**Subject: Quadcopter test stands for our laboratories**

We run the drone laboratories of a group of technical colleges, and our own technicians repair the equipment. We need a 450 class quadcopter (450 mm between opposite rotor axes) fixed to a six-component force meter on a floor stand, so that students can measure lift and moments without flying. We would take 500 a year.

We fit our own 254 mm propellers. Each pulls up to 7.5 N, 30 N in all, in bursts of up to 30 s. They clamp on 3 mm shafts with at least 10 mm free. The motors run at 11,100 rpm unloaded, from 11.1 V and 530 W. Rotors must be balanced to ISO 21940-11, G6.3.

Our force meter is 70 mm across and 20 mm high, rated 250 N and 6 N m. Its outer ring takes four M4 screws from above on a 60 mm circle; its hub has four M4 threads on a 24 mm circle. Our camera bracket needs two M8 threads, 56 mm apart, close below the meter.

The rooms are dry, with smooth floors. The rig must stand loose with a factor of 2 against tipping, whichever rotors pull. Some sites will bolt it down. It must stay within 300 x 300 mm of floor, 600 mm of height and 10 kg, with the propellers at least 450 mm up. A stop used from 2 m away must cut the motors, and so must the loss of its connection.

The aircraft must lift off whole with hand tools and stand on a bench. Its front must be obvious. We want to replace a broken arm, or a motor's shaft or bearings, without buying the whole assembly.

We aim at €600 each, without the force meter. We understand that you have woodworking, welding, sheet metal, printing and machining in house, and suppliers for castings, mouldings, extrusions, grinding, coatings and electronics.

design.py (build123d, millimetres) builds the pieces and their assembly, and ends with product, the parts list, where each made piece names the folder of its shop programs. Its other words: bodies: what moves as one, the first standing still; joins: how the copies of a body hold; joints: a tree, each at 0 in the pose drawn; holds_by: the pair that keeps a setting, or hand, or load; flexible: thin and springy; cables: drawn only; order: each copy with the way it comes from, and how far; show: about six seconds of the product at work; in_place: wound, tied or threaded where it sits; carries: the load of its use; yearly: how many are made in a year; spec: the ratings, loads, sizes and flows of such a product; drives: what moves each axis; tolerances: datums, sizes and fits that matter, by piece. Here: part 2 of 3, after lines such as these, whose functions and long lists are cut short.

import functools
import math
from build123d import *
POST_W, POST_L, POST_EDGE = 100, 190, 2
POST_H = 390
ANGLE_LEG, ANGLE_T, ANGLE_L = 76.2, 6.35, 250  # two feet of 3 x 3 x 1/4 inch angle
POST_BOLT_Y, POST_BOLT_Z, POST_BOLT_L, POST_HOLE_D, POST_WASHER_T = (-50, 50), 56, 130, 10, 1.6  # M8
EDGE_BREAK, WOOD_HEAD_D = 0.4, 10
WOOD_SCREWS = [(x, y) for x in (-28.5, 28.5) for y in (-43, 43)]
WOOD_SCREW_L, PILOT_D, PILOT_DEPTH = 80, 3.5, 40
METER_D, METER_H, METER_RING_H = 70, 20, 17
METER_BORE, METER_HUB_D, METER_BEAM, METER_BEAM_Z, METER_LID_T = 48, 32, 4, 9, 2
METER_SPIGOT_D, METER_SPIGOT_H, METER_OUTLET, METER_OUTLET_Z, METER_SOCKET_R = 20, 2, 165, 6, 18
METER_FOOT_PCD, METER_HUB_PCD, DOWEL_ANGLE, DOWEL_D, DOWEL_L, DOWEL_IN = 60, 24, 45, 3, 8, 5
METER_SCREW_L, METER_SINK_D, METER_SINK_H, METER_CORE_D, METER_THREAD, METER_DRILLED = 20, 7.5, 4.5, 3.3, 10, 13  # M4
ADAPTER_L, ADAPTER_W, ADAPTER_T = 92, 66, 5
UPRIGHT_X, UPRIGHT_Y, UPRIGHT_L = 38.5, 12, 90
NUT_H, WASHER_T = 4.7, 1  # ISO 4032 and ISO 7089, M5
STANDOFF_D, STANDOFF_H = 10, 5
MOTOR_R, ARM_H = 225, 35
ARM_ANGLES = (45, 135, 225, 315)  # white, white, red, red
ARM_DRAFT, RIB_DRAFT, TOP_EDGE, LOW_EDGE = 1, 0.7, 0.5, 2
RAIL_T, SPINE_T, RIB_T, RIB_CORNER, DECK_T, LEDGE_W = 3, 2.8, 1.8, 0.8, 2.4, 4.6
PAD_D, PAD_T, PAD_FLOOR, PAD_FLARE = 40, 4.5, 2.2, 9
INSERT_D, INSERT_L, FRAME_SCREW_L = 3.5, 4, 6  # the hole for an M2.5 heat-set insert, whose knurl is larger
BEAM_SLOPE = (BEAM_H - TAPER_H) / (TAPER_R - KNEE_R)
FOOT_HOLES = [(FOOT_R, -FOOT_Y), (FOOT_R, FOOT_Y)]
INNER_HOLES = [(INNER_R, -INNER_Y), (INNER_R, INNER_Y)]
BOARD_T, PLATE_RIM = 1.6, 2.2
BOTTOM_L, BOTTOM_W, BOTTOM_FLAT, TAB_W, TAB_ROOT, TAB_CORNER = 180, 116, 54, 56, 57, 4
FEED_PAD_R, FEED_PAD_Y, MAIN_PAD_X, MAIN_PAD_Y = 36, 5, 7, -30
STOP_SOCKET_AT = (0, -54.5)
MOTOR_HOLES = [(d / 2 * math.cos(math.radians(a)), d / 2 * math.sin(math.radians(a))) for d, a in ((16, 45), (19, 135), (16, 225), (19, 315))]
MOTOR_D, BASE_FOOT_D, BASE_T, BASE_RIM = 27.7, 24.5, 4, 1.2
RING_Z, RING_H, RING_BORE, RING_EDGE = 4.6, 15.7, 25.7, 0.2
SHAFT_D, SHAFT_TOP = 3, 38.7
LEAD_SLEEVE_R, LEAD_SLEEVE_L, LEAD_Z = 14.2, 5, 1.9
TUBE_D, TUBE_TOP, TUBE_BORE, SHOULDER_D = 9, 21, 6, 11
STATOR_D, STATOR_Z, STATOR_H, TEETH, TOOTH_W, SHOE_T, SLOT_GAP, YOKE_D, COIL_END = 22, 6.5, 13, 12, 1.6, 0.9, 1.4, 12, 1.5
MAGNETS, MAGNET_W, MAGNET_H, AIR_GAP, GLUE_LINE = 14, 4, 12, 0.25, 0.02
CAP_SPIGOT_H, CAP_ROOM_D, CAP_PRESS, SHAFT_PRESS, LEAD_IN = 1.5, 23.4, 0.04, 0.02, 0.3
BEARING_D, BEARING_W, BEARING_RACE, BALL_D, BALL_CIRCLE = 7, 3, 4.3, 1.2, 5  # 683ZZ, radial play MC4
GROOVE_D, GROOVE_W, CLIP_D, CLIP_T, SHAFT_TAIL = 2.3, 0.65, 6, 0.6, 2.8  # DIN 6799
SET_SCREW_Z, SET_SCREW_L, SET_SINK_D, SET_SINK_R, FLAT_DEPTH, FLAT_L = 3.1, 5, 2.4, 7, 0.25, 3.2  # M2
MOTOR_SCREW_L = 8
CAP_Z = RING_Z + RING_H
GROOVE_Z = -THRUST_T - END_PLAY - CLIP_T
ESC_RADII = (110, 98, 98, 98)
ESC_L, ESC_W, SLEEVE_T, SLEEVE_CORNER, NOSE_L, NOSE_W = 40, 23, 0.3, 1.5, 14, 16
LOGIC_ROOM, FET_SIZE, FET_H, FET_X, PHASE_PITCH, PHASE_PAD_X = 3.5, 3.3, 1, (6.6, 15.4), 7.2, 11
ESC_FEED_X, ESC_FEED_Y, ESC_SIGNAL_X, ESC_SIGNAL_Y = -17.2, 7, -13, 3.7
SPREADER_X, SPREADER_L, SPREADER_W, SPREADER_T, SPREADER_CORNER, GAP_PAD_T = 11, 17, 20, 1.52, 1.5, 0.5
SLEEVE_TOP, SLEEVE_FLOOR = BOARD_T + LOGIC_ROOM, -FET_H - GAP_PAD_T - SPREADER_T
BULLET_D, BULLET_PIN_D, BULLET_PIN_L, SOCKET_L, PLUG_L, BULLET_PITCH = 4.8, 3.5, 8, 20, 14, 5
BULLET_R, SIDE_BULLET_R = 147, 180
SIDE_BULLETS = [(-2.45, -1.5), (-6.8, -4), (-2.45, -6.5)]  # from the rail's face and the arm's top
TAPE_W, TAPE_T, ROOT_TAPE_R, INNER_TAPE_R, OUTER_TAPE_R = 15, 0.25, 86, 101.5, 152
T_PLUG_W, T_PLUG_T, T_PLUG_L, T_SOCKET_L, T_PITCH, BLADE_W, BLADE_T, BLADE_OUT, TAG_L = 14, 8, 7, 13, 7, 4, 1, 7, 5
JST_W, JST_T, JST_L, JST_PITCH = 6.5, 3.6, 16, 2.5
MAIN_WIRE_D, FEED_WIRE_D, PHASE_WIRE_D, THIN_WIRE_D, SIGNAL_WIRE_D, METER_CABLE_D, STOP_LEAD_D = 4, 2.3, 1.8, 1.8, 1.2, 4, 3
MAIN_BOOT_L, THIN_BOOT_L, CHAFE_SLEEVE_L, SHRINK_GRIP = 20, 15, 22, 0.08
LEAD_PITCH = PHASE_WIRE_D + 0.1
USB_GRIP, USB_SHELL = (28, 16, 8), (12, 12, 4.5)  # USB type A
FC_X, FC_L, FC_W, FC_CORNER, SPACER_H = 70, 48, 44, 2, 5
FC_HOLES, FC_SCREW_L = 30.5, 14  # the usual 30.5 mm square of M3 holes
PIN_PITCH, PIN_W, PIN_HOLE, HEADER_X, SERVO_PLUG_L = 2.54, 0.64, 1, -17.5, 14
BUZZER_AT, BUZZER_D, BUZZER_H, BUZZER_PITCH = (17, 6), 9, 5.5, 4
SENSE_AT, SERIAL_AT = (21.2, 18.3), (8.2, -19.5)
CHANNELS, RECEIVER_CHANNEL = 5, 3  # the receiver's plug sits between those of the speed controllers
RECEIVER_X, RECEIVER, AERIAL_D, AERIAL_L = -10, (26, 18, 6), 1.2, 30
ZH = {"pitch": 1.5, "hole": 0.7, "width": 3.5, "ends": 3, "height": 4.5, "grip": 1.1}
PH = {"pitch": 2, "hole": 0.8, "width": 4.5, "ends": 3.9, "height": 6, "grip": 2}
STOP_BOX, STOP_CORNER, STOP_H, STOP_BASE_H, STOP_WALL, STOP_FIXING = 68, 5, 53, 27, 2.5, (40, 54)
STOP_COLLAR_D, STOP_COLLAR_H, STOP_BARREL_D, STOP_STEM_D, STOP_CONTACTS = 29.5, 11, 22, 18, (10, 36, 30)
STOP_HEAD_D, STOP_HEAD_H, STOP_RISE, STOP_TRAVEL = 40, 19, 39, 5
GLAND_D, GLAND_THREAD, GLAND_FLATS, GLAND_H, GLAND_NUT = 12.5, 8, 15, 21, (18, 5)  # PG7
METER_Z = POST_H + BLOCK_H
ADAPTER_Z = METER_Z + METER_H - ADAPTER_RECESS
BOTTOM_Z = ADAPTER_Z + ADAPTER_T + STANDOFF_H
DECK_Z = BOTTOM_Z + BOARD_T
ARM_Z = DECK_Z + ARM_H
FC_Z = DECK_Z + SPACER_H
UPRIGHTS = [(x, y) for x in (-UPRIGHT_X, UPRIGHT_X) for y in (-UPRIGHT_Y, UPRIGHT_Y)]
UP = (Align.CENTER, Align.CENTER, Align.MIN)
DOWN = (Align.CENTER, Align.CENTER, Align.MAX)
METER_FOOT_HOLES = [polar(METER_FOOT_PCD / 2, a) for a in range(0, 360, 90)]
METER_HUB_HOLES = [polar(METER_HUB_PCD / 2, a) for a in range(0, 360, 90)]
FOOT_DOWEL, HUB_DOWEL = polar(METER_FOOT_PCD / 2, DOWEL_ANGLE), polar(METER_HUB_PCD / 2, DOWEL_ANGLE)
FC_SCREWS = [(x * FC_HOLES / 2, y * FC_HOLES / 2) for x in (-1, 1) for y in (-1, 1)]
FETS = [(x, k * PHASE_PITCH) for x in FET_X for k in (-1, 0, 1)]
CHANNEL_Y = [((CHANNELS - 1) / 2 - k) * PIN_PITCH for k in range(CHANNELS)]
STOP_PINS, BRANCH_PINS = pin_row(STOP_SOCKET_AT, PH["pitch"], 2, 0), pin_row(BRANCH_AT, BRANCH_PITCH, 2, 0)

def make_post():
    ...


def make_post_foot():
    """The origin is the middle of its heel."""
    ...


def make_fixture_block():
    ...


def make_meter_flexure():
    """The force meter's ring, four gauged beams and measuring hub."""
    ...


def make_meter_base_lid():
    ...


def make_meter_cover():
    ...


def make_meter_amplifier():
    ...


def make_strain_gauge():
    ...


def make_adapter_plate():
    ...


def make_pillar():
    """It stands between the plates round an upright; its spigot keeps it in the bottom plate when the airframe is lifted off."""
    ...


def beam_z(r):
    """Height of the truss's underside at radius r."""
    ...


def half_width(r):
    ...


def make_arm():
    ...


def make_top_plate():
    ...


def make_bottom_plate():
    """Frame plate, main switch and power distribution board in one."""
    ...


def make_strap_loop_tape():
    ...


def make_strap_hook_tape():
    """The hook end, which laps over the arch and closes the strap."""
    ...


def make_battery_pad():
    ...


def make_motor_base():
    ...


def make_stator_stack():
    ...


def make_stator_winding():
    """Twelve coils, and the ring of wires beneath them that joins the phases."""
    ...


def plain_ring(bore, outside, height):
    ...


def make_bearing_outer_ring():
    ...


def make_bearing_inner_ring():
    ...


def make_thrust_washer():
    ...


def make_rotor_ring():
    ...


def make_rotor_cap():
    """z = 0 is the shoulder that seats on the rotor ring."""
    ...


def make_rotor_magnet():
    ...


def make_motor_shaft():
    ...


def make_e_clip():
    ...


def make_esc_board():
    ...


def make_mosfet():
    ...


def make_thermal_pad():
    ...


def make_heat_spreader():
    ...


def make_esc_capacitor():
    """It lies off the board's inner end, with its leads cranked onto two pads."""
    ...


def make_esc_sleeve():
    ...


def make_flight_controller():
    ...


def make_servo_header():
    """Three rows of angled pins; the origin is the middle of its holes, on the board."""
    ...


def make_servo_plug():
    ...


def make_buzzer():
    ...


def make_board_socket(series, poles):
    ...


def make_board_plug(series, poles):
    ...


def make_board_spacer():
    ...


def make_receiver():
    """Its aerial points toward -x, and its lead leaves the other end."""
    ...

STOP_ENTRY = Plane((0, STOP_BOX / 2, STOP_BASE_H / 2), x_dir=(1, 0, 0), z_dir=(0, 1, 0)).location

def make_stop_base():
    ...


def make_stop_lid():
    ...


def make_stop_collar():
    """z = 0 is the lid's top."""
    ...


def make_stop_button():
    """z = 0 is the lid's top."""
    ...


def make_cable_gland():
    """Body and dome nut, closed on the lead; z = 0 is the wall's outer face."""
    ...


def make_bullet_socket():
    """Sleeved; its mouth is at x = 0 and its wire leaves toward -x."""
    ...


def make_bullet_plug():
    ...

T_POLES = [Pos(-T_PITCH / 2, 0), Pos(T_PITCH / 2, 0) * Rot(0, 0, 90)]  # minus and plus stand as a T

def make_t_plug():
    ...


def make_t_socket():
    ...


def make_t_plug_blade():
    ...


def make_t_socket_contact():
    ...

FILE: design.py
def boot(length, wire, grip):
    """Shrink tube over a solder tag and the end of its wire."""
    with BuildPart() as tube:
        with BuildSketch(Plane.XZ):
            Polygon((0, 0), (grip / 2, 0), (grip / 2, length / 2), (wire / 2 + 0.6, length), (wire / 2 + 0.1, length), (wire / 2 + 0.1, TAG_L), (0, TAG_L), align=None)
        revolve()
        Box(BLADE_W - SHRINK_GRIP, BLADE_T - SHRINK_GRIP, TAG_L, align=UP, mode=Mode.SUBTRACT)
    return tube.part


def make_main_boot():
    return boot(MAIN_BOOT_L, MAIN_WIRE_D, 6.4)


def make_thin_boot():
    return boot(THIN_BOOT_L, THIN_WIRE_D, 4.8)


def make_chafe_sleeve():
    """It guards the plus wire where that passes the bottom plate's edge."""
    return plain_ring(MAIN_WIRE_D, MAIN_WIRE_D + 2 * SLEEVE_T, CHAFE_SLEEVE_L)


def make_lead_sleeve():
    """It gathers a motor's three leads where they leave its base."""
    with BuildPart() as sleeve:
        with BuildSketch(Plane.YZ):
            SlotCenterToCenter(2 * LEAD_PITCH, PHASE_WIRE_D + 2 * SLEEVE_T)
            SlotCenterToCenter(2 * LEAD_PITCH, PHASE_WIRE_D, mode=Mode.SUBTRACT)
        extrude(amount=-LEAD_SLEEVE_L)
    return sleeve.part


def make_jst_plug():
    """Its wires enter at z = 0."""
    with BuildPart() as plug:
        Box(JST_W, JST_T, JST_L / 2, align=DOWN)
        Box(JST_W - 1, JST_T - 0.8, JST_L, align=DOWN)
        with Locations((0, -JST_T / 2, -JST_L / 2)):
            Box(1.6, 1.2, 5)  # latch
        with Locations((0, 0, -JST_L)), GridLocations(JST_PITCH, 0, 2, 1):
            Box(1.2, 1.2, 6, align=UP, mode=Mode.SUBTRACT)
    return plug.part


def make_usb_plug():
    """Its cable enters at x = 0."""
    ahead = (Align.MIN, Align.CENTER, Align.CENTER)
    with BuildPart() as plug:
        Box(*USB_GRIP, align=ahead)
        fillet(plug.edges().filter_by(Axis.X), 2.4)
        with Locations((USB_GRIP[0], 0, 0)):
            Box(*USB_SHELL, align=ahead)
        with Locations((USB_GRIP[0] + 3, 0, 1)):
            Box(10, 11.4, 1.9, align=ahead, mode=Mode.SUBTRACT)
    return plug.part


def girdle(r, corners, grow):
    """The taut outline across the arm at radius r, round corners (y, z, radius) that are listed anticlockwise."""
    normals = [math.degrees(math.atan2(b[1] - a[1], b[0] - a[0]) - math.acos((a[2] - b[2]) / math.dist(a[:2], b[:2]))) for a, b in zip(corners, corners[1:] + corners[:1])]
    with BuildSketch(Plane.YZ.offset(r)) as outline:
        with BuildLine():
            arcs = [CenterArc((y, z), radius + grow, normals[k - 1], (normals[k] - normals[k - 1]) % 360) for k, (y, z, radius) in enumerate(corners)]
            for k, arc in enumerate(arcs):
                Line(arcs[k - 1] @ 1, arc @ 0)
        make_face()
    return outline.sketch.face()


def tape_band(middle, corners_at):
    with BuildPart() as band:
        for grow, mode in ((TAPE_T, Mode.ADD), (0, Mode.SUBTRACT)):
            loft([girdle(r, corners_at(r), grow) for r in (middle - TAPE_W / 2, middle + TAPE_W / 2)], ruled=True, mode=mode)
    return band.part


def rail_top(r, side):
    return (side * (half_width(r) - TOP_EDGE), -TOP_EDGE, TOP_EDGE)


def rail_low(r, side):
    return (side * (half_width(r) - LOW_EDGE - 0.1), beam_z(r) + LOW_EDGE, LOW_EDGE)


def round_controller(r):
    corner = SLEEVE_CORNER + SLEEVE_T
    y, z = ESC_W / 2 - SLEEVE_CORNER, beam_z(r) - (SLEEVE_TOP - SLEEVE_FLOOR + 2 * SLEEVE_T) + corner
    return [rail_top(r, 1), rail_top(r, -1), rail_low(r, -1), (-y, z, corner), (y, z, corner), rail_low(r, 1)]


def make_controller_tape():
    return tape_band(INNER_TAPE_R, round_controller)


def make_root_tape():
    """A strip under the controller, whose ends are stuck over the rails."""
    with BuildPart() as strip:
        add(tape_band(ROOT_TAPE_R, round_controller))
        with Locations((ROOT_TAPE_R, 0, 0)):
            Box(2 * TAPE_W, 2 * (half_width(ROOT_TAPE_R) - RAIL_T - 0.5), 2, mode=Mode.SUBTRACT)
    return strip.part


def make_plug_tape():
    plugs = [(s * BULLET_PITCH, BULLET_D / 2, BULLET_D / 2) for s in (1, -1)]
    return tape_band(OUTER_TAPE_R, lambda r: [rail_top(r, 1), *plugs, rail_top(r, -1), rail_low(r, -1), rail_low(r, 1)])


def side_line(r):
    """y of the chord on which the right white arm's plugs lie against its rail."""
    a, b = SIDE_BULLET_R - SOCKET_L, SIDE_BULLET_R + PLUG_L
    return -half_width(a) - (half_width(b) - half_width(a)) * (r - a) / (b - a)


def make_side_tape():
    plugs = lambda r: [(side_line(r) + y, z, BULLET_D / 2 + 0.01) for y, z in SIDE_BULLETS]
    return tape_band(SIDE_BULLET_R, lambda r: [rail_top(r, 1), *plugs(r), rail_low(r, 1)])


# ---------------------------------------------------------------- Fasteners


def hex_prism(flats, height):
    with BuildPart() as prism:
        with BuildSketch():
            RegularPolygon(flats / 2, 6, major_radius=False)
        extrude(amount=height)
    return prism.part


def hex_head(flats, height):
    with BuildPart() as head:
        Cylinder(0.59 * flats, height, align=UP)
        chamfer(head.edges().filter_by(GeomType.CIRCLE), 0.08 * flats)
        add(hex_prism(flats, height), mode=Mode.INTERSECT)
    return head.part


def shank(d, length):
    with BuildPart() as rod:
        Cylinder(d / 2, length, align=DOWN)
        chamfer(rod.edges().sort_by(Axis.Z)[0], 0.12 * d)
    return rod.part


def make_cap_screw(d, length):
    head, key = {2.5: (4.5, 2), 3: (5.5, 2.5), 4: (7, 3)}[d]  # ISO 4762
    with BuildPart() as screw:
        Cylinder(head / 2, d, align=UP)
        chamfer(screw.edges().sort_by(Axis.Z)[-1], 0.1 * d)
        add(shank(d, length))
        with Locations((0, 0, 0.45 * d)):
            add(hex_prism(key, d), mode=Mode.SUBTRACT)
    return screw.part


def make_adapter_screw():
    with BuildPart() as screw:  # ISO 7380 M4 x 10
        with BuildSketch(Plane.XZ):
            with BuildLine():
                Polyline((1.6, 2.2), (0, 2.2), (0, 0), (3.8, 0), (3.8, 0.3))
                RadiusArc((1.6, 2.2), (3.8, 0.3), 4)
            make_face()
        revolve()
        add(shank(4, 10))
        with Locations((0, 0, 0.7)):
            add(hex_prism(2.5, 2), mode=Mode.SUBTRACT)
    return screw.part


def make_set_screw():
    with BuildPart() as screw:
        add(shank(2, SET_SCREW_L))
        add(hex_prism(0.9, -1.9), mode=Mode.SUBTRACT)
    return screw.part


def make_wood_screw():
    with BuildPart() as screw:
        with BuildSketch(Plane.XZ):
            Polygon((0, 0), (0, -WOOD_SCREW_L), (0.2, -WOOD_SCREW_L), (2.5, 6 - WOOD_SCREW_L), (2.5, -2.5), (WOOD_HEAD_D / 2, 0), align=None)
        revolve()
        for turn in (0, 90):
            Box(5, 1, 4, rotation=(0, 0, turn), mode=Mode.SUBTRACT)
    return screw.part


def make_bolt(d, flats, head, length):
    with BuildPart() as bolt:  # ISO 4017
        add(hex_head(flats, head))
        add(shank(d, length))
    return bolt.part


def make_nut(d, flats, height):
    with BuildPart() as nut:
        add(hex_head(flats, height))
        Hole(d / 2)
    return nut.part


def make_lock_nut(d, flats, hexagon, height):
    with BuildPart() as nut:  # ISO 10511
        add(hex_head(flats, hexagon))
        with Locations((0, 0, hexagon)):
            Cone(0.47 * flats, 0.4 * flats, height - hexagon, align=UP)
        Hole(d / 2)
    return nut.part


def make_upright_washer():
    return plain_ring(5.3, 10, WASHER_T)


def make_post_washer():
    return plain_ring(8.4, 16, POST_WASHER_T)


def make_standoff():
    return plain_ring(5.3, STANDOFF_D, STANDOFF_H)


def make_insert():
    with BuildPart() as insert:
        Cylinder(INSERT_D / 2, INSERT_L, align=DOWN)
        Hole(1.25)
    return insert.part


def make_dowel():
    with BuildPart() as dowel:
        Cylinder(DOWEL_D / 2, DOWEL_L, align=UP)
        chamfer(dowel.edges().filter_by(GeomType.CIRCLE), LEAD_IN)
    return dowel.part


# ---------------------------------------------------------------- Places

FLIP = Rot(180, 0, 0)
ARMS = [Rot(0, 0, a) * Pos(0, 0, ARM_Z) for a in ARM_ANGLES]
MOTORS = [arm * Pos(MOTOR_R, 0, 0) * Rot(0, 0, turn) for arm, turn in zip(ARMS, (180, 0, 0, 0))]  # the first motor's leads point outward
ROTORS = [Pos(motor.position) * Rot(0, 0, 95) for motor in MOTORS]
UNDER_BEAM = Rot(0, -math.degrees(math.atan(BEAM_SLOPE)), 0) * Pos(0, 0, -SLEEVE_TOP - SLEEVE_T)
ESCS = [arm * Pos(r, 0, beam_z(r)) * UNDER_BEAM for arm, r in zip(ARMS, ESC_RADII)]
TOP_PLUGS = [Pos(BULLET_R, k * BULLET_PITCH, BULLET_D / 2) for k in (-1, 0, 1)]
SIDE_SLANT = math.degrees(math.atan(side_line(1) - side_line(0)))
SIDE_PLUGS = [Pos(SIDE_BULLET_R, side_line(SIDE_BULLET_R) + y, z) * Rot(0, 0, SIDE_SLANT) for y, z in SIDE_BULLETS]
ARM_PLUGS = [SIDE_PLUGS, TOP_PLUGS, TOP_PLUGS, TOP_PLUGS]
BULLETS = [arm * plug for arm, plugs in zip(ARMS, ARM_PLUGS) for plug in plugs]
TOP_INSERTS = [arm * Pos(x, y, 0) for arm in ARMS for x, y in FOOT_HOLES + INNER_HOLES]
FOOT_INSERTS = [arm * Pos(x, y, -ARM_H) * FLIP for arm in ARMS for x, y in FOOT_HOLES]
METER, FC = Pos(0, 0, METER_Z), Pos(FC_X, 0, FC_Z)
SERVO_PLUGS = [FC * Pos(-FC_L / 2, y, BOARD_T + 1.5 * PIN_PITCH) for y in CHANNEL_Y]
RECEIVER_PLUG, ESC_PLUGS = SERVO_PLUGS[RECEIVER_CHANNEL - 1], SERVO_PLUGS[:RECEIVER_CHANNEL - 1] + SERVO_PLUGS[RECEIVER_CHANNEL:]
SENSE_PLUG = FC * Pos(*SENSE_AT, BOARD_T + ZH["height"])
STOP_SOCKET = Pos(*STOP_SOCKET_AT, DECK_Z) * Rot(0, 0, 90)
STOP_PLUG = STOP_SOCKET * Pos(0, 0, PH["height"])
STOP_STATION = Pos(400, -150, 0)
MAIN_PLUG = Pos(25, -67, 414) * Rot(0, -12, 0)
CHAFE_SLEEVE = Pos(0, 0, 2) * Pos((MAIN_PLUG * Pos(T_PITCH / 2, 0, T_PLUG_L + MAIN_BOOT_L + 2)).position)
BRANCH_SOCKET = Pos(60, -60, 314) * Rot(0, 0, 15) * Rot(0, 4, 0)
BRANCH_PLUG = BRANCH_SOCKET * FLIP
JST = Pos(62, -60, 263) * Rot(0, 0, 15) * Rot(0, -42, 0)
USB = Pos(-15, 170, USB_GRIP[2] / 2) * Rot(0, 0, -90)
POST_SIDES = [Rot(0, 0, turn) * Pos(POST_W / 2, 0, 0) for turn in (0, 180)]
BOLT_SEATS, NUT_SEATS = [[side * Pos(ANGLE_T, y, POST_BOLT_Z) * Rot(0, 90, 0) for y in POST_BOLT_Y] for side in POST_SIDES]

# ---------------------------------------------------------------- Wiring

BLACK, RED, YELLOW, BLUE, BROWN, GREY = "#1b1b1d", "#d8342f", "#e0b020", "#16264f", "#7a2a1a", "#96948a"
PHASE_BEND = 3.25 * PHASE_WIRE_D
PHASE_ORDER = {1: (-1, 0, 1), -1: (-1, 1, 0)}  # the sockets of the black, yellow and red lead, for an anticlockwise and a clockwise rotor


def on(place, *points):
    return [(place * Pos(point)).position for point in points]


def lead(d, colour, *corners, bend=math.inf):
    """A cable from the first corner to the last, which takes those between on the widest arcs that fit, of radius bend at most."""
    corners = [Vector(c) for c in corners]
    legs = [b - a for a, b in zip(corners, corners[1:])]
    ways = [leg.normalized() for leg in legs]
    turns = [0, *[math.tan(math.radians(a.get_angle(b)) / 2) for a, b in zip(ways, ways[1:])], 0]
    spots = [(corners[0], ways[0])]
    for k, (before, after) in enumerate(zip(ways, ways[1:]), 1):
        if turns[k] < 0.01:  # a corner in line only keeps the cable straight so far
            spots.append((corners[k], after))
            continue
        radius = min(bend, *[(legs[n].length - 0.2) / (turns[n] + turns[n + 1]) for n in (k - 1, k)])
        crown = corners[k] + (after - before).normalized() * radius * (math.hypot(1, turns[k]) - 1)
        spots += [(corners[k] - before * radius * turns[k], before), (crown, (before + after).normalized()), (corners[k] + after * radius * turns[k], after)]
    return {"d": d, "finish": f"{colour} plastic", "through": [["frame", list(at), list(way)] for at, way in [*spots, (corners[-1], ways[-1])]]}


def feed_wires(arm, esc):
    rest = FEED_WIRE_D / 2
    return [lead(FEED_WIRE_D, colour, *on(arm, (FEED_PAD_R, s * FEED_PAD_Y, rest - ARM_H), (45, s * FEED_PAD_Y, rest - ARM_H), (56, s * FEED_PAD_Y, -16)),
                 *on(esc, (-30, s * 5.8, 1.6), (-23, s * ESC_FEED_Y, BOARD_T + rest), (ESC_FEED_X, s * ESC_FEED_Y, BOARD_T + rest)))
            for s, colour in ((1, RED), (-1, BLACK))]


def phase_wires(arm, esc, plugs):
    """From the controller's pads to the bullet sockets: up through the truss, or round the far rail to those at the arm's side."""
    wires, rest = [], BOARD_T + PHASE_WIRE_D / 2
    for k, (y, plug) in enumerate(zip((-3.6, 2.7, 4.4), plugs), -1):
        pad, end = (PHASE_PAD_X, k * PHASE_PITCH, rest), (plug * Pos(-SOCKET_L, 0, 0)).position
        if plugs is SIDE_PLUGS:
            r = 145 - 2.5 * k
            way = on(esc, pad, (r - ESC_RADII[0], 4 * k - 1, rest)) + on(arm, (r, 16.5, -12.5), (r, 16.5, 3 - k), (r, end.Y - 1, 3 - k), (156, end.Y, end.Z))
        else:
            way = on(esc, pad, (ESC_L / 2 + 2.1, y, rest)) + on(arm, (119.3, y, end.Z))
        wires.append(lead(PHASE_WIRE_D, BLUE, *way, *on(arm, end), bend=PHASE_BEND))
    return wires


def motor_leads(arm, motor, plugs, spin):
    """From the winding through the base's slot, along the arm to the bullet plugs. For a clockwise rotor, red crosses over yellow."""
    wires = []
    for k, (colour, socket) in enumerate(zip((BLACK, YELLOW, RED), PHASE_ORDER[spin]), -1):
        y, end = k * LEAD_PITCH, (plugs[socket + 1] * Pos(PLUG_L, 0, 0)).position
        out = on(motor, (-8.4, y, BASE_T + 0.3), *[(-r, y, LEAD_Z) for r in (12, LEAD_SLEEVE_R, LEAD_SLEEVE_R + LEAD_SLEEVE_L)])
        if plugs is SIDE_PLUGS:
            z = -2 * k - 2
            along = on(arm, (252 - y, -y, LEAD_Z), (252 - y, -12, z + 2), (234, -22, z), (208, -20.5, z))
        else:
            along = on(arm, (201, y, LEAD_Z), (182, 1.5 * y + 2, 4.5 + (k - socket) * LEAD_PITCH), (170, end.Y, end.Z))
        wires.append(lead(PHASE_WIRE_D, colour, *out, *along, *on(arm, end)))
    return wires


def signal_lead(arm, esc, plug, *between):
    # A flat lead of three cores, drawn round at its thickness
    top = BOARD_T + SIGNAL_WIRE_D / 2
    return lead(SIGNAL_WIRE_D, BROWN, *on(esc, (ESC_SIGNAL_X, ESC_SIGNAL_Y, top), (-19, ESC_SIGNAL_Y, 4.3), (-36, ESC_SIGNAL_Y, 4.3)),
                *on(arm, (54, 0, -16)), *[(x, y, DECK_Z + z) for x, y, z in between], *on(plug, (-SERVO_PLUG_L - 12, 0, 0), (-SERVO_PLUG_L, 0, 0)))


def sense_lead():
    top = BOARD_T + SIGNAL_WIRE_D / 2
    return lead(SIGNAL_WIRE_D, BROWN, *on(ESCS[0], (ESC_SIGNAL_X, -ESC_SIGNAL_Y, top), (-19, -ESC_SIGNAL_Y, 4.3), (-32, -ESC_SIGNAL_Y, 4.3)),
                *on(ARMS[0], (69, -2, -13), (67, -3, -23)), (67, 35, DECK_Z + 20), *on(SENSE_PLUG, (0, 0, 6), (0, 0, ZH["grip"])))


def receiver_lead():
    x, z = RECEIVER_X + RECEIVER[0] / 2, DECK_Z + RECEIVER[2] / 2
    return lead(SIGNAL_WIRE_D, BROWN, (x, 0, z), (x + 8, 0, z), *on(RECEIVER_PLUG, (-SERVO_PLUG_L - 8, 0, 0), (-SERVO_PLUG_L, 0, 0)))


def stop_lead():
    # Back between the plates, slack down behind the post, and through a coil that lets the station stand 2.5 m away
    station, floor, coil, turns = STOP_STATION.position, STOP_LEAD_D / 2, 180, 4
    square = [(station.X - x * coil, 140 - y * coil) for x, y in ((0, 0), (0, 1), (1, 1), (1, 0))]
    rise = (STOP_BASE_H / 2 - floor) / (4 * turns)
    return lead(STOP_LEAD_D, GREY, *on(STOP_PLUG, (0, 0, PH["grip"])), (*STOP_SOCKET_AT, DECK_Z + 22), (0, 90, DECK_Z + 22), (15, 110, POST_H), (20, 140, floor),
                *[(*square[k % 4], floor + k * rise) for k in range(4 * turns + 1)],
                *on(STOP_STATION * STOP_ENTRY, (0, 0, GLAND_H), (0, 0, (STOP_CONTACTS[1] - STOP_BOX) / 2)), bend=coil / 2)


def main_wire(side, colour):
    """From its pad up under the top plate, over the bottom plate's edge and down to the T plug."""
    x, rest = side * MAIN_PAD_X, DECK_Z + MAIN_WIRE_D / 2
    boot_way = on(MAIN_PLUG, *[(side * T_PITCH / 2, 0, T_PLUG_L + z) for z in (MAIN_BOOT_L + 8, MAIN_BOOT_L, TAG_L)])
    if colour == RED:
        down = on(CHAFE_SLEEVE, *[(0, 0, z) for z in (CHAFE_SLEEVE_L + 10, CHAFE_SLEEVE_L, 0, -2)]) + boot_way[1:]
    else:
        down = [(9, -62, ARM_Z - 13), (11, -63, DECK_Z - 2), *boot_way]
    return lead(MAIN_WIRE_D, colour, (x, MAIN_PAD_Y, rest), (x + 1, MAIN_PAD_Y, ARM_Z - 13), (x + 4, -39, ARM_Z - 3), (10 + 5 * side, -53, ARM_Z - 3), *down)


def branch_wires(side, colour):
    """The thin outlet: from its holes in the bottom plate, down behind the main lead and over the post's edge to the T socket, and from its mate to the JST plug."""
    x, hole, behind = side * T_PITCH / 2, BRANCH_PINS[side > 0], (18 + side, -BOTTOM_W / 2 - 1.5)
    boot_way = lambda body: [(x, 0, body + z) for z in (TAG_L, THIN_BOOT_L, THIN_BOOT_L + 8)]
    return [lead(THIN_WIRE_D, colour, (*hole, DECK_Z), (*hole, DECK_Z + 21), (*behind, DECK_Z + 21), (*behind, METER_Z + 4 + side), (33 + side, behind[1], POST_H + 16 + side),
                 (POST_W / 2 + 5.5, -70 - side, POST_H + 2 + side), (61 + side, -63 - side, POST_H - 28), *on(BRANCH_SOCKET, *reversed(boot_way(T_SOCKET_L))), bend=12),
            lead(THIN_WIRE_D, colour, *on(BRANCH_PLUG, *boot_way(T_PLUG_L)), *on(JST, *[(side * JST_PITCH / 2, 0, z) for z in (8, 0)]))]


def meter_cable():
    # Its way from behind the post to the coil on the floor, and on to its plug
    outlet, floor = METER * Rot(0, 0, METER_OUTLET), METER_CABLE_D / 2
    coil = [(-20, 330, 0), (-25, 450, 0), (120, 505, 0), (205, 445, 0), (165, 365, 0), (195, 290, 0), (100, 220, 0), (5, 265, 0), (-12, 350, 1), (0, 425, 1), (110, 420, 1),
            (172, 368, 1), (201, 288, 0), (102, 213, 0), (10, 250, 0)]
    return lead(METER_CABLE_D, GREY, *on(outlet, *[(r, 0, METER_OUTLET_Z) for r in (METER_SOCKET_R + 2, METER_D / 2, 60)]), (-88, 24, METER_Z - 8), (-86, 25, POST_H - 30), (-62, 40, 200),
                (-62, 150, floor), (-45, 215, floor), *[(x, y, floor + lift * (METER_CABLE_D + 0.5)) for x, y, lift in coil], *on(USB, (-50, 0, 0), (0, 0, 0)))


if __name__ == "__main__":
    arm, insert, frame_screw = make_arm(), make_insert(), make_cap_screw(2.5, FRAME_SCREW_L)
    wood_screw, dowel, gauge = make_wood_screw(), make_dowel(), make_strain_gauge()
    meter_screw, adapter_screw = make_cap_screw(4, METER_SCREW_L), make_adapter_screw()
    post_foot, post_bolt, post_nut, post_washer = make_post_foot(), make_bolt(8, 13, 5.3, POST_BOLT_L), make_lock_nut(8, 13, 6.8, 9.2), make_post_washer()
    upright, upright_nut, upright_washer = make_bolt(5, 8, 3.5, UPRIGHT_L), make_nut(5, 8, NUT_H), make_upright_washer()
    standoff, pillar, lead_sleeve, main_boot = make_standoff(), make_pillar(), make_lead_sleeve(), make_main_boot()
    base, stack, winding, motor_screw = make_motor_base(), make_stator_stack(), make_stator_winding(), make_cap_screw(3, MOTOR_SCREW_L)
    outer_ring, inner_ring, thrust_washer, e_clip = make_bearing_outer_ring(), make_bearing_inner_ring(), make_thrust_washer(), make_e_clip()
    cap, ring, magnet, shaft, set_screw = make_rotor_cap(), make_rotor_ring(), make_rotor_magnet(), make_motor_shaft(), make_set_screw()
    esc, mosfet, thermal_pad, spreader = make_esc_board(), make_mosfet(), make_thermal_pad(), make_heat_spreader()
    capacitor, sleeve, socket, plug = make_esc_capacitor(), make_esc_sleeve(), make_bullet_socket(), make_bullet_plug()
    controller_tape, plug_tape, servo_plug = make_controller_tape(), make_plug_tape(), make_servo_plug()
    spacer, board_screw, board_nut = make_board_spacer(), make_cap_screw(3, FC_SCREW_L), make_lock_nut(3, 5.5, 2.4, 4)
    t_plug, blade, contact, thin_boot = make_t_plug(), make_t_plug_blade(), make_t_socket_contact(), make_thin_boot()
    assembly = Compound(children=[
        Location() * make_post(),  # Post-1
        *[place * post_foot for place in POST_SIDES],  # Post foot
        *[place * post_washer for place in BOLT_SEATS + NUT_SEATS],  # Post washer
        *[place * Pos(0, 0, POST_WASHER_T) * post_bolt for place in BOLT_SEATS],  # Post bolt
        *[place * Pos(0, 0, POST_WASHER_T) * post_nut for place in NUT_SEATS],  # Post nut
        Pos(0, 0, POST_H) * make_fixture_block(),  # Fixture block-1
        *[METER * Pos(at) * wood_screw for at in WOOD_SCREWS],  # Wood screw
        METER * make_meter_flexure(),  # Force meter flexure-1
        METER * make_meter_base_lid(),  # Force meter base-1
        METER * Pos(0, 0, METER_RING_H) * make_meter_cover(),  # Force meter cover-1
        METER * Pos(0, 0, METER_LID_T) * make_meter_amplifier(),  # Force meter amplifier-1
        *[METER * Rot(0, 0, a) * Pos((METER_BORE + METER_HUB_D) / 4, 0, METER_BEAM_Z + METER_BEAM) * gauge for a in range(0, 360, 90)],  # Strain gauge
        *[METER * Pos(x, y, METER_RING_H - METER_SINK_H) * meter_screw for x, y in METER_FOOT_HOLES],  # Meter screw
        METER * Pos(*FOOT_DOWEL, -DOWEL_IN) * dowel,  # Dowel-1
        Pos(*HUB_DOWEL, ADAPTER_Z + ADAPTER_T - DOWEL_L) * dowel,  # Dowel-2
        Pos(0, 0, ADAPTER_Z) * make_adapter_plate(),  # Adapter plate-1
        *[Pos(x, y, ADAPTER_Z + ADAPTER_T) * adapter_screw for x, y in METER_HUB_HOLES],  # Adapter screw, thread lock
        *[Pos(x, y, ADAPTER_Z) * Rot(0, 0, math.degrees(math.atan2(y, x)) + 30) * FLIP * upright for x, y in UPRIGHTS],  # Upright bolt
        *[Pos(x, y, ARM_Z + BOARD_T + WASHER_T) * upright_nut for x, y in UPRIGHTS],  # Upright nut, thread lock
        *[Pos(x, y, ARM_Z + BOARD_T) * upright_washer for x, y in UPRIGHTS],  # Upright washer
        *[Pos(x, y, BOTTOM_Z - STANDOFF_H) * standoff for x, y in UPRIGHTS],  # Upright spacer
        *[Pos(x, y, DECK_Z) * pillar for x, y in UPRIGHTS],  # Pillar
        Pos(0, 0, BOTTOM_Z) * make_bottom_plate(),  # Bottom plate-1
        Pos(0, 0, ARM_Z) * make_top_plate(),  # Top plate-1
        *[place * arm for place in ARMS[:2]],  # White arm
        *[place * arm for place in ARMS[2:]],  # Red arm
        *[place * insert for place in TOP_INSERTS + FOOT_INSERTS],  # Insert
        *[place * Pos(0, 0, BOARD_T) * frame_screw for place in TOP_INSERTS + FOOT_INSERTS],  # Frame screw, thread lock
        Pos(0, 0, ARM_Z + BOARD_T) * make_strap_loop_tape(),  # Strap loop tape-1
        Pos(0, 0, ARM_Z + BOARD_T) * make_strap_hook_tape(),  # Strap hook tape-1
        Pos(0, 0, ARM_Z + BOARD_T) * make_battery_pad(),  # Battery pad-1
        *[place * base for place in MOTORS],  # Motor base
        *[place * Pos(0, 0, STATOR_Z) * stack for place in MOTORS],  # Stator stack
        *[place * Pos(0, 0, STATOR_Z) * winding for place in MOTORS],  # Stator winding
        *[place * Pos(0, 0, z) * outer_ring for place in MOTORS for z in (0, TUBE_TOP - BEARING_W)],  # Bearing outer ring
        *[place * Pos(0, 0, z) * inner_ring for place in ROTORS for z in (0, TUBE_TOP - BEARING_W)],  # Bearing inner ring
        *[place * Pos(x, y, -PAD_T) * FLIP * motor_screw for place in MOTORS for x, y in MOTOR_HOLES],  # Motor screw, thread lock
        *[place * Pos(0, 0, CAP_Z) * cap for place in ROTORS],  # Rotor cap
        *[place * Pos(0, 0, RING_Z) * ring for place in ROTORS],  # Rotor ring
        *[place * Rot(0, 0, k * 360 / MAGNETS) * Pos(0, 0, CAP_Z - CAP_SPIGOT_H) * magnet for place in ROTORS for k in range(MAGNETS)],  # Rotor magnet
        *[place * shaft for place in ROTORS],  # Motor shaft
        *[place * Pos(SHAFT_D / 2 - FLAT_DEPTH + SET_SCREW_L, 0, CAP_Z + SET_SCREW_Z) * Rot(0, 90, 0) * set_screw for place in ROTORS],  # Set screw, thread lock
        *[place * Pos(0, 0, GROOVE_Z + CLIP_T) * thrust_washer for place in ROTORS],  # Thrust washer
        *[place * Pos(0, 0, GROOVE_Z) * e_clip for place in ROTORS],  # E-clip
        *[place * Pos(-LEAD_SLEEVE_R, 0, LEAD_Z) * lead_sleeve for place in MOTORS],  # Lead sleeve
        *[place * esc for place in ESCS],  # Speed controller board
        *[place * Pos(at) * mosfet for place in ESCS for at in FETS],  # MOSFET
        *[place * Pos(SPREADER_X, 0, SLEEVE_FLOOR + SPREADER_T) * thermal_pad for place in ESCS],  # Thermal pad
        *[place * Pos(SPREADER_X, 0, SLEEVE_FLOOR) * spreader for place in ESCS],  # Heat spreader
        *[place * capacitor for place in ESCS],  # Storage capacitor
        *[place * sleeve for place in ESCS],  # Shrink sleeve
        *[place * socket for place in BULLETS],  # Bullet socket
        *[place * plug for place in BULLETS],  # Bullet plug
        *[place * controller_tape for place in ARMS],  # Inner tape

        *[place * plug_tape for place in ARMS[1:]],  # Outer tape
        ARMS[0] * make_side_tape(),  # Side tape-1
        ARMS[2] * make_root_tape(),  # Root tape-1
        FC * make_flight_controller(),  # Flight controller board-1
        FC * Pos(HEADER_X, 0, BOARD_T) * make_servo_header(),  # Servo header-1
        FC * Pos(*BUZZER_AT, BOARD_T) * make_buzzer(),  # Buzzer-1
        FC * Pos(*SENSE_AT, BOARD_T) * make_board_socket(ZH, 2),  # Sense socket-1
        SENSE_PLUG * make_board_plug(ZH, 2),  # Sense plug-1
        FC * Pos(*SERIAL_AT, BOARD_T) * Rot(0, 0, 90) * make_board_socket(ZH, 3),  # Serial socket-1
        Pos(RECEIVER_X, 0, DECK_Z) * make_receiver(),  # Receiver-1
        *[place * servo_plug for place in SERVO_PLUGS],  # Servo plug
        *[FC * Pos(x, y, -SPACER_H) * spacer for x, y in FC_SCREWS],  # Board spacer
        *[FC * Pos(x, y, BOARD_T) * board_screw for x, y in FC_SCREWS],  # Board screw
        *[Pos(FC_X + x, y, BOTTOM_Z) * FLIP * board_nut for x, y in FC_SCREWS],  # Board nut
        *[place * t_plug for place in (MAIN_PLUG, BRANCH_PLUG)],  # T plug
        *[place * pole * blade for place in (MAIN_PLUG, BRANCH_PLUG) for pole in T_POLES],  # T plug contact
        BRANCH_SOCKET * make_t_socket(),  # T socket-1
        *[BRANCH_SOCKET * pole * contact for pole in T_POLES],  # T socket contact
        MAIN_PLUG * T_POLES[0] * Pos(0, 0, T_PLUG_L) * main_boot,  # Black shrink tube-1
        MAIN_PLUG * T_POLES[1] * Pos(0, 0, T_PLUG_L) * main_boot,  # Red shrink tube-1
        CHAFE_SLEEVE * make_chafe_sleeve(),  # Chafe sleeve-1
        *[place * pole * Pos(0, 0, z) * thin_boot for place, z in ((BRANCH_SOCKET, T_SOCKET_L), (BRANCH_PLUG, T_PLUG_L)) for pole in T_POLES],  # Thin shrink tube
        JST * make_jst_plug(),  # JST plug-1
        USB * make_usb_plug(),  # USB plug-1
        STOP_SOCKET * make_board_socket(PH, 2),  # Stop socket-1
        STOP_PLUG * make_board_plug(PH, 2),  # Stop plug-1
        STOP_STATION * make_stop_base(),  # Emergency stop box-1
        STOP_STATION * make_stop_lid(),  # Emergency stop lid-1
        STOP_STATION * Pos(0, 0, STOP_H) * make_stop_collar(),  # Emergency stop collar-1
        STOP_STATION * Pos(0, 0, STOP_H) * make_stop_button(),  # Emergency stop button-1
        STOP_STATION * STOP_ENTRY * make_cable_gland(),  # Cable gland-1
        STOP_STATION * STOP_ENTRY * Pos(0, 0, -STOP_WALL) * FLIP * make_nut(GLAND_D, *GLAND_NUT),  # Cable gland nut-1
    ])


# ---------------------------------------------------------------- Product


def copies(name, count, batch=1):
    """The names of the batch-th run of count copies."""
    return [f"{name}-{(batch - 1) * count + n + 1}" for n in range(count)]


def tapped(d, pitch, places, start, end):
    return [{"male": False, "d": d, "pitch": pitch, "from": [x, y, start], "to": [x, y, end]} for x, y in places]


def put(names, way=None, travel=20, place=Location()):
    """A step of the order; its way is given in the axes of place."""
    step = {"put": [names] if isinstance(names, str) else names}
    return {**step, "from": list((place * Pos(way)).position - place.position), "travel": travel} if way else step


def rotor_copies(n):
    return [*[f"{name}-{n}" for name in ("Rotor cap", "Rotor ring", "Motor shaft", "Set screw, thread lock", "Thrust washer", "E-clip")],
            *copies("Rotor magnet", MAGNETS, n), *copies("Bearing inner ring", 2, n)]


def limb_joins(n):
    arm, board, sleeve, tape = ARM_NAMES[n - 1], f"Speed controller board-{n}", f"Shrink sleeve-{n}", PLUG_TAPES[n - 1]
    return [
        *[[insert, arm, "press"] for insert in copies("Insert", 4, n) + copies("Insert", 2, 8 + n)],  # set hot; drawn at its hole's size, without the knurl
        [f"Stator stack-{n}", f"Motor base-{n}", "glue"],
        *[[ring, f"Motor base-{n}", "press"] for ring in copies("Bearing outer ring", 2, n)],  # light, against a shoulder, in seats wetted with anaerobic retaining compound (Loctite 648); the shaft slips through the inner rings
        [f"Rotor cap-{n}", f"Rotor ring-{n}", "press"],
        [f"Motor shaft-{n}", f"Rotor cap-{n}", "press"],
        [f"E-clip-{n}", f"Motor shaft-{n}", "snap"],
        *[[magnet, f"Rotor ring-{n}", "glue"] for magnet in copies("Rotor magnet", MAGNETS, n)],
        *[[part, board, "solder"] for part in (*copies("MOSFET", 6, n), f"Storage capacitor-{n}")],
        *[[f"Thermal pad-{n}", part, "glue"] for part in (*copies("MOSFET", 6, n), f"Heat spreader-{n}")],
        [sleeve, board, "press"],  # slid on wide and shrunk by heat
        *[[f"Inner tape-{n}", part, "glue"] for part in (arm, sleeve)],
        *[[tape, part, "glue"] for part in (arm, *copies("Bullet plug", 3, n))],
        *[[plug, socket, "press"] for plug, socket in zip(copies("Bullet plug", 3, n), copies("Bullet socket", 3, n))],
    ]


def limb_groups(n):
    """Rotor, motor, arm and speed controller of one limb, each built aside."""
    rotor, esc = ROTORS[n - 1], ESCS[n - 1]
    lower, upper = zip(copies("Bearing outer ring", 2, n), copies("Bearing inner ring", 2, n))
    return [
        {"group": f"bell {n}", "steps": [  # the finished bell is balanced to ISO 21940-11 G6.3, with epoxy putty in the ring's skirt below the magnets
            put(f"Rotor cap-{n}"), put(f"Rotor ring-{n}", BELOW), put(copies("Rotor magnet", MAGNETS, n), BELOW),
            put(f"Motor shaft-{n}", BELOW, 40),  # pressed home on its collar; the press holds the shaft by its flat and the cap by two vents
            put(f"Set screw, thread lock-{n}", OUTSIDE, 20, rotor)]},
        {"group": f"motor {n}", "steps": [
            put(f"Motor base-{n}"), put([f"Stator stack-{n}", f"Stator winding-{n}"], ABOVE), put(list(lower), BELOW), put(list(upper), ABOVE),
            put(f"Lead sleeve-{n}", INSIDE, 10, MOTORS[n - 1]), put(f"@bell {n}", ABOVE, 30), put(f"Thrust washer-{n}", BELOW), put(f"E-clip-{n}", INSIDE, 20, rotor)]},
        {"group": f"arm {n}", "steps": [
            put(ARM_NAMES[n - 1]), put(copies("Insert", 4, n), ABOVE), put(copies("Insert", 2, 8 + n), BELOW),
            put(f"@motor {n}", ABOVE), put(copies("Motor screw, thread lock", 4, n), BELOW, 60)]},
        {"group": f"speed controller {n}", "steps": [
            put(f"Speed controller board-{n}"), put(copies("MOSFET", 6, n), BELOW, 10, esc), put(f"Storage capacitor-{n}", INSIDE, 10, esc),
            put(f"Thermal pad-{n}", BELOW, 10, esc), put(f"Heat spreader-{n}", BELOW, 10, esc), put(f"Shrink sleeve-{n}", INSIDE, 60, esc)]},
    ]


def limb_wiring(n):
    """The controller and the plugs are laid against the arm and taped."""
    arm = ARMS[n - 1]
    return [
        put(f"@speed controller {n}", (1, 0, -0.5), 30, arm),
        {**put(f"Inner tape-{n}"), "in_place": "wound"},
        *[step for k in (3 * n - 2, 3 * n, 3 * n - 1) for step in (
            {"group": f"phase {k}", "steps": [put(f"Bullet socket-{k}"), put(f"Bullet plug-{k}", OUTSIDE, 20, BULLETS[k - 1])]},
            put(f"@phase {k}", (0, -1, 0) if n == 1 else ABOVE, 20, arm))],
        {**put(PLUG_TAPES[n - 1]), "in_place": "wound"},
    ]


ABOVE, BELOW, OUTSIDE, INSIDE = (0, 0, 1), (0, 0, -1), (1, 0, 0), (-1, 0, 0)
LIMBS = (1, 2, 3, 4)
ARM_NAMES = ["White arm-1", "White arm-2", "Red arm-1", "Red arm-2"]
PLUG_TAPES = ["Side tape-1", *copies("Outer tape", 3)]
METER_PARTS = [*[f"Force meter {part}-1" for part in ("flexure", "base", "cover", "amplifier")], *copies("Strain gauge", 4)]
FC_PARTS = ["Servo header-1", "Buzzer-1", "Sense socket-1", "Serial socket-1"]
STOP_PARTS = [*[f"Emergency stop {part}-1" for part in ("box", "lid", "collar", "button")], "Cable gland-1", "Cable gland nut-1"]
STOP = "emergency stop station 68 x 68, 40 mm latching head, 1 NC, 24 V 3 A, with PG7 gland"
FORCE_METER = "six-axis force sensor 70 x 20, 250 N, 6 N m, with amplifier, USB 5 V 0.2 A"
STATOR = "wound stator of brushless outrunner motor 2212, 1000 KV, 12 V 12 A, sensorless"
T_PLUG, T_SOCKET, STRAP = "T plug, 2 poles, 60 A", "T socket, 2 poles, 60 A", "hook and loop battery strap 20 x 200"
TAPE = {"bought": "adhesive tape 15 wide, two turns", "material": "PVC", "finish": "#ece38a plastic", "flexible": True, "grams": 0.35}  # the root tape is an open strip of two layers
SHRINK_TUBE = {"material": "rubber", "finish": "black rubber"}
GENERAL = "ISO 2768-mK"
SPIN = (1, -1, 1, -1)  # neighbours turn opposite ways

product = {
    "name": "Quadcopter on a force meter test stand",
    "yearly": 500,
    "pieces": {
        "Post": {"folder": "post", "material": "beech", "finish": "beech"},
        "Post foot": {"folder": "post_foot", "material": "aluminium 6061-T6", "finish": "aluminium"},
        "Post bolt": {"bought": f"ISO4017 M8x{POST_BOLT_L}", "finish": "zinc steel"},
        "Post washer": {"bought": "ISO7089 M8", "finish": "zinc steel"},
        "Post nut": {"bought": "ISO7040 M8", "finish": "zinc steel"},
        "Fixture block": {"folder": "fixture_block", "material": "aluminium 6061-T6", "finish": "aluminium"},
        "Wood screw": {"bought": f"WOOD 5x{WOOD_SCREW_L}"},
        "Force meter flexure": {"bought": FORCE_METER, "material": "aluminium 7075-T6", "finish": "#14305e paint", "grams": 115,
                                "threads": tapped(4, 0.7, METER_HUB_HOLES, METER_H, METER_H - 9)},
        "Force meter base": {"bought": FORCE_METER, "material": "aluminium 6061-T6", "finish": "#14305e paint", "grams": 11.5},
        "Force meter cover": {"bought": FORCE_METER, "material": "aluminium 6061-T6", "finish": "#14305e paint", "grams": 2.6},
        "Force meter amplifier": {"bought": FORCE_METER, "material": "FR4", "finish": "green plastic", "grams": 7},
        "Strain gauge": {"bought": FORCE_METER, "material": "copper", "finish": "copper", "grams": 0.02},
        "Meter screw": {"bought": f"ISO4762 M4x{METER_SCREW_L}"},
        "Dowel": {"bought": f"ISO2338 {DOWEL_D}x{DOWEL_L}"},
        "Adapter plate": {"folder": "adapter_plate", "material": "aluminium 6061-T6", "finish": "aluminium"},
        "Adapter screw, thread lock": {"bought": "ISO7380 M4x10"},
        "Upright bolt": {"bought": f"ISO4017 M5x{UPRIGHT_L}", "finish": "zinc steel"},  # class 8.8; at this length it is sold as DIN 933
        "Upright nut, thread lock": {"bought": "ISO4032 M5", "finish": "zinc steel"},
        "Upright washer": {"bought": "ISO7089 M5", "finish": "zinc steel"},
        "Upright spacer": {"bought": "aluminium round spacer M5 x 5, plain, outside 10", "material": "aluminium 6061-T6", "finish": "aluminium", "grams": 0.75},
        "Pillar": {"folder": "pillar", "material": "aluminium 6061-T6", "finish": "aluminium"},
        "Bottom plate": {"folder": "bottom_plate", "material": "FR4", "finish": "black plastic"},  # the colour of every board is its solder mask
        "Top plate": {"folder": "top_plate", "material": "FR4", "finish": "black plastic"},
        "White arm": {"folder": "arm", "material": "PA6-GF30", "finish": "#f3efe8 plastic"},
        "Red arm": {"folder": "arm", "material": "PA6-GF30", "finish": "#a3302f plastic"},
        "Insert": {"bought": f"INSERT M2.5x{INSERT_L}"},
        "Frame screw, thread lock": {"bought": f"ISO4762 M2.5x{FRAME_SCREW_L}", "finish": "blackened steel"},
        "Strap loop tape": {"bought": STRAP, "material": "fabric", "finish": "#d9d23c plastic", "grams": 2},
        "Strap hook tape": {"bought": STRAP, "material": "fabric", "finish": "black rubber", "grams": 1},
        "Battery pad": {"bought": "self-adhesive non-slip rubber pad 22 x 38 x 3.5", "material": "rubber", "finish": "#23282e rubber", "grams": 3.4},
        "Motor base": {"folder": "motor_base", "material": "aluminium 6061-T6", "finish": "orange anodised", "threads": tapped(3, 0.5, MOTOR_HOLES, 0, BASE_T)},
        "Stator stack": {"bought": STATOR, "material": "electrical steel M270-35A", "finish": "#55695a paint", "grams": 16.3},
        "Stator winding": {"bought": STATOR, "material": "copper", "finish": "copper", "grams": 5.5},
        "Bearing outer ring": {"bought": "BEARING 683"},
        "Bearing inner ring": {"bought": "BEARING 683"},
        "Motor screw, thread lock": {"bought": f"ISO4762 M3x{MOTOR_SCREW_L}", "finish": "blackened steel"},
        "Rotor cap": {"folder": "rotor_cap", "material": "aluminium 6061-T6", "finish": "orange anodised",
                      "threads": [{"male": False, "d": 2, "pitch": 0.4, "from": [SET_SINK_R, 0, SET_SCREW_Z], "to": [SHAFT_D / 2, 0, SET_SCREW_Z]}]},
        "Rotor ring": {"folder": "rotor_ring", "material": "mild steel S235", "finish": "chrome"},
        "Rotor magnet": {"bought": "neodymium arc magnet N35H, 12 x 4 x 1.6", "material": "neodymium", "finish": "nickel", "grams": 0.55},
        "Motor shaft": {"folder": "motor_shaft", "material": "stainless steel 420", "finish": "stainless steel"},
        "Set screw, thread lock": {"bought": f"ISO4026 M2x{SET_SCREW_L}", "finish": "blackened steel"},
        "Thrust washer": {"bought": "brass shim washer 3.1 x 4.3 x 0.5", "material": "brass C260", "finish": "brass", "grams": 0.03},
        "E-clip": {"bought": f"DIN6799 {GROOVE_D}"},
        "Lead sleeve": {"bought": "heat-shrink tube 6 x 5, black", **SHRINK_TUBE, "grams": 0.03},
        "Speed controller board": {"folder": "speed_controller", "material": "FR4", "finish": "green plastic"},
        "MOSFET": {"bought": "MOSFET CSD17581Q3A, 30 V 60 A, SON 3.3 x 3.3", "material": "epoxy", "finish": "black plastic", "grams": 0.03},
        "Thermal pad": {"bought": "self-adhesive thermal pad 17 x 20 x 0.5, 3 W/mK", "material": "silicone", "finish": "grey rubber", "grams": 0.4},
        "Heat spreader": {"folder": "heat_spreader", "material": "aluminium 5052-H32", "finish": "aluminium"},
        "Storage capacitor": {"bought": "electrolytic capacitor 330uF 25V, 8 x 12", "material": "aluminium", "finish": "black plastic", "grams": 1},
        "Shrink sleeve": {"bought": "heat-shrink sleeve 36 flat x 54", "material": "PVC", "finish": "#1c3f8f plastic", "flexible": True, "grams": 1.2},
        "Bullet socket": {"bought": "bullet socket 3.5 mm, 30 A, sleeved", "material": "brass", "finish": "black rubber", "grams": 0.8},
        "Bullet plug": {"bought": "bullet plug 3.5 mm, 30 A, sleeved", "material": "brass", "finish": "black rubber", "grams": 0.8},
        "Inner tape": TAPE,
        "Outer tape": TAPE,
        "Side tape": TAPE,
        "Root tape": TAPE,
        "Flight controller board": {"folder": "flight_controller", "material": "FR4", "finish": "#d8352a plastic"},
        "Servo header": {"bought": "angled pin header 3 x 5, 2.54 mm, 3 A", "material": "PBT", "finish": "black plastic", "grams": 1.4},
        "Buzzer": {"bought": "magnetic buzzer 9 x 5.5, 5 V 30 mA", "material": "PBT", "finish": "#3c3a44 plastic", "grams": 0.8},
        "Servo plug": {"bought": "servo plug, 3 poles, 2.54 mm, 3 A", "material": "PBT", "finish": "black plastic", "grams": 0.5},
        "Sense socket": {"bought": "JST ZH socket B2B-ZR, 2 poles, 1 A", "material": "PA6", "finish": "white plastic", "grams": 0.1},
        "Sense plug": {"bought": "JST ZH plug ZHR-2, 2 poles, 1 A", "material": "PA6", "finish": "white plastic", "grams": 0.06},
        "Serial socket": {"bought": "JST ZH socket B3B-ZR, 3 poles, 1 A", "material": "PA6", "finish": "white plastic", "grams": 0.13},
        "Receiver": {"bought": "radio control receiver 2.4 GHz, 8 channels, PPM output, failsafe, with servo lead, 5 V 30 mA", "material": "ABS", "finish": "black plastic", "grams": 4},
        "Board spacer": {"bought": "round spacer M3 x 5, bore 3.2, outside 6, nylon", "material": "PA6", "finish": "white plastic", "grams": 0.12},
        "Board screw": {"bought": f"ISO4762 M3x{FC_SCREW_L}"},
        "Board nut": {"bought": "ISO10511 M3"},
        "T plug": {"bought": T_PLUG, "material": "PA6", "finish": "#c23a30 plastic", "grams": 0.8},
        "T plug contact": {"bought": T_PLUG, "material": "brass", "finish": "gold", "grams": 0.6},
        "T socket": {"bought": T_SOCKET, "material": "PA6", "finish": "#c23a30 plastic", "grams": 1.5},
        "T socket contact": {"bought": T_SOCKET, "material": "brass", "finish": "gold", "grams": 0.4},
        "Black shrink tube": {"bought": "heat-shrink tube 8 x 20, black", **SHRINK_TUBE, "grams": 0.3},
        "Red shrink tube": {"bought": "heat-shrink tube 8 x 20, red", **SHRINK_TUBE, "finish": "#ee5560 rubber", "grams": 0.3},
        "Chafe sleeve": {"bought": "heat-shrink tube 6 x 22, black", **SHRINK_TUBE, "grams": 0.1},
        "Thin shrink tube": {"bought": "heat-shrink tube 5 x 15, black", **SHRINK_TUBE, "grams": 0.15},
        "JST plug": {"bought": "JST RCY plug, 2 poles, 3 A", "material": "PA6", "finish": "#f0483c plastic", "grams": 0.5},
        "USB plug": {"bought": "USB-A plug, moulded on the sensor's cable, 5 V 2 A", "material": "PVC", "finish": "#a9a79e plastic", "grams": 6},
        "Stop socket": {"bought": "JST PH socket B2B-PH-K, 2 poles, 2 A", "material": "PA6", "finish": "white plastic", "grams": 0.15},
        "Stop plug": {"bought": "JST PH plug PHR-2, 2 poles, 2 A", "material": "PA6", "finish": "white plastic", "grams": 0.12},
        "Emergency stop box": {"bought": STOP, "material": "PC", "finish": "grey plastic", "grams": 60},
        "Emergency stop lid": {"bought": STOP, "material": "PC", "finish": "yellow plastic", "grams": 40},
        "Emergency stop collar": {"bought": STOP, "material": "PA6", "finish": "black plastic", "grams": 14},
        "Emergency stop button": {"bought": STOP, "material": "PA6", "finish": "red plastic", "grams": 14},
        "Cable gland": {"bought": STOP, "material": "PA6", "finish": "grey plastic", "grams": 4},
        "Cable gland nut": {"bought": STOP, "material": "PA6", "finish": "grey plastic", "grams": 1},
    },
    "bodies": {"frame": ["Post-1"], **{f"rotor {n}": rotor_copies(n) for n in LIMBS}, "stop button": ["Emergency stop button-1"]},
    "joins": [
        *[join for n in LIMBS for join in limb_joins(n)],
        ["Dowel-1", "Fixture block-1", "press"],  # both dowels are m6 in reamed holes, drawn size on size
        ["Dowel-2", "Adapter plate-1", "press"],
        ["Strap loop tape-1", "Top plate-1", "tie"],  # led through two slots and closed on itself
        ["Battery pad-1", "Top plate-1", "glue"],
        ["Root tape-1", "Red arm-1", "glue"],
        *[[part, "Flight controller board-1", "solder"] for part in FC_PARTS],
        ["Stop socket-1", "Bottom plate-1", "solder"],
        ["Receiver-1", "Bottom plate-1", "glue"],
        # Plugs are held by their sprung contacts and part by hand; the tubes are shrunk on
        ["Sense plug-1", "Sense socket-1", "press"],
        ["Stop plug-1", "Stop socket-1", "press"],
        *[[plug, "Servo header-1", "press"] for plug in copies("Servo plug", CHANNELS)],
        *[[blade, "T socket-1", "press"] for blade in copies("T plug contact", 2, 2)],
        *[[tube, tag, "press"] for tube, tag in zip(["Black shrink tube-1", "Red shrink tube-1", *copies("Thin shrink tube", 4)],
                                                    copies("T plug contact", 2) + copies("T socket contact", 2) + copies("T plug contact", 2, 2))],
    ],
    "joints": [
        *[{"name": f"rotor {n}", "type": "hinge", "on": "frame", "moves": f"rotor {n}", "at": list(MOTORS[n - 1].position), "axis": [0, 0, 1]} for n in LIMBS],
        {"name": "stop button", "type": "slide", "on": "frame", "moves": "stop button", "at": list((STOP_STATION * Pos(0, 0, STOP_H)).position), "axis": [0, 0, -1],
         "range": [0, STOP_TRAVEL], "holds_by": ["Emergency stop button-1", "Emergency stop collar-1"]},
    ],
    "drives": [{"joint": f"rotor {n}", "by": [f"Stator stack-{n}", f"Rotor ring-{n}"], "rated": 0.09, "peak": 0.11, "speed": 66600} for n in LIMBS],  # the peak, at 12 A, is for one minute; the speed is without load
    # 11.1 V (9 to 12.6), 50 A: three lithium cells or a bench supply, through the 60 A T plug, the only inlet, and 12 AWG wires to the bottom plate's main switch.
    # Emergency stop, 10 mA: its closed contact holds that switch on, through a two-core lead. Pressed, unplugged or cut, it drops every rail below without a processor.
    # 11.1 V, 12 A each: from the main switch, through a 20 A fuse and two 18 AWG wires to each speed controller.
    # Motors 1 to 4: three phases from their controller's bridge, through the bullet plugs. No encoders or brakes: the idle phase's voltage gives the angle.
    # 5 V, 0.1 A: each controller's own regulator; through their three-core signal leads the first also feeds the flight controller and its buzzer, the second the receiver.
    # 3.3 V, 20 mA: the flight controller's regulator, for its processor, inertial sensor and disarm button. A two-core lead brings it the supply's voltage.
    # Commands: arm, throttle, roll, pitch and yaw come from the receiver, on the header's middle plug, or from a computer, on the 3.3 V serial socket.
    # 11.1 V, 2 A: the thin branch to the JST plug, an outlet behind the main switch, with a 3 A fuse and a diode against feeding back.
    # The source and the transmitter are no part of the rig. The boards need firmware, which is no part of this design.
    # 5 V, 0.2 A: USB, for the force meter's amplifier and bridges.
    "cables": [
        main_wire(-1, BLACK), main_wire(1, RED), *branch_wires(-1, BLACK), *branch_wires(1, RED),
        *[wire for arm, esc, motor, plugs, spin in zip(ARMS, ESCS, MOTORS, ARM_PLUGS, SPIN)
          for wire in feed_wires(arm, esc) + phase_wires(arm, esc, plugs) + motor_leads(arm, motor, plugs, spin)],
        *[signal_lead(arm, esc, plug, between) for arm, esc, plug, between in zip(ARMS, ESCS, ESC_PLUGS, ((20, 20, 15), (-15, 12, 16), (-15, -12, 16), (20, -20, 15)))],
        sense_lead(), receiver_lead(), stop_lead(), meter_cable(),
    ],
    "order": [
        *[group for n in LIMBS for group in limb_groups(n)],
        {"group": "stand", "steps": [
            put("Post-1"), put("Post foot-1", OUTSIDE), put("Post foot-2", INSIDE), put(copies("Post washer", 2), OUTSIDE), put(copies("Post bolt", 2), OUTSIDE, 140),
            put(copies("Post washer", 2, 2), INSIDE), put(copies("Post nut", 2), INSIDE)]},
        {"group": "fixture", "steps": [put("Fixture block-1"), put("Dowel-1", ABOVE)]},
        # The uprights are tightened into the adapter, with thread lock, before it meets the force meter.
        {"group": "adapter", "steps": [put("Adapter plate-1"), put("Dowel-2", BELOW), put(copies("Upright bolt", 4), BELOW, 95)]},
        {"group": "flight controller", "steps": [put("Flight controller board-1"), put(FC_PARTS, ABOVE)]},
        {"group": "lid", "steps": [put("Top plate-1"), put("Battery pad-1", ABOVE), {**put(["Strap loop tape-1", "Strap hook tape-1"]), "in_place": "threaded"}]},
        {"group": "main plug", "steps": [put(["T plug-1", *copies("T plug contact", 2)]), put(["Black shrink tube-1", "Red shrink tube-1"], ABOVE, 20, MAIN_PLUG)]},
        {"group": "branch socket", "steps": [put(["T socket-1", *copies("T socket contact", 2)]), put(copies("Thin shrink tube", 2), ABOVE, 20, BRANCH_SOCKET)]},
        {"group": "branch plug", "steps": [put(["T plug-2", *copies("T plug contact", 2, 2)]), put(copies("Thin shrink tube", 2, 2), ABOVE, 20, BRANCH_PLUG)]},
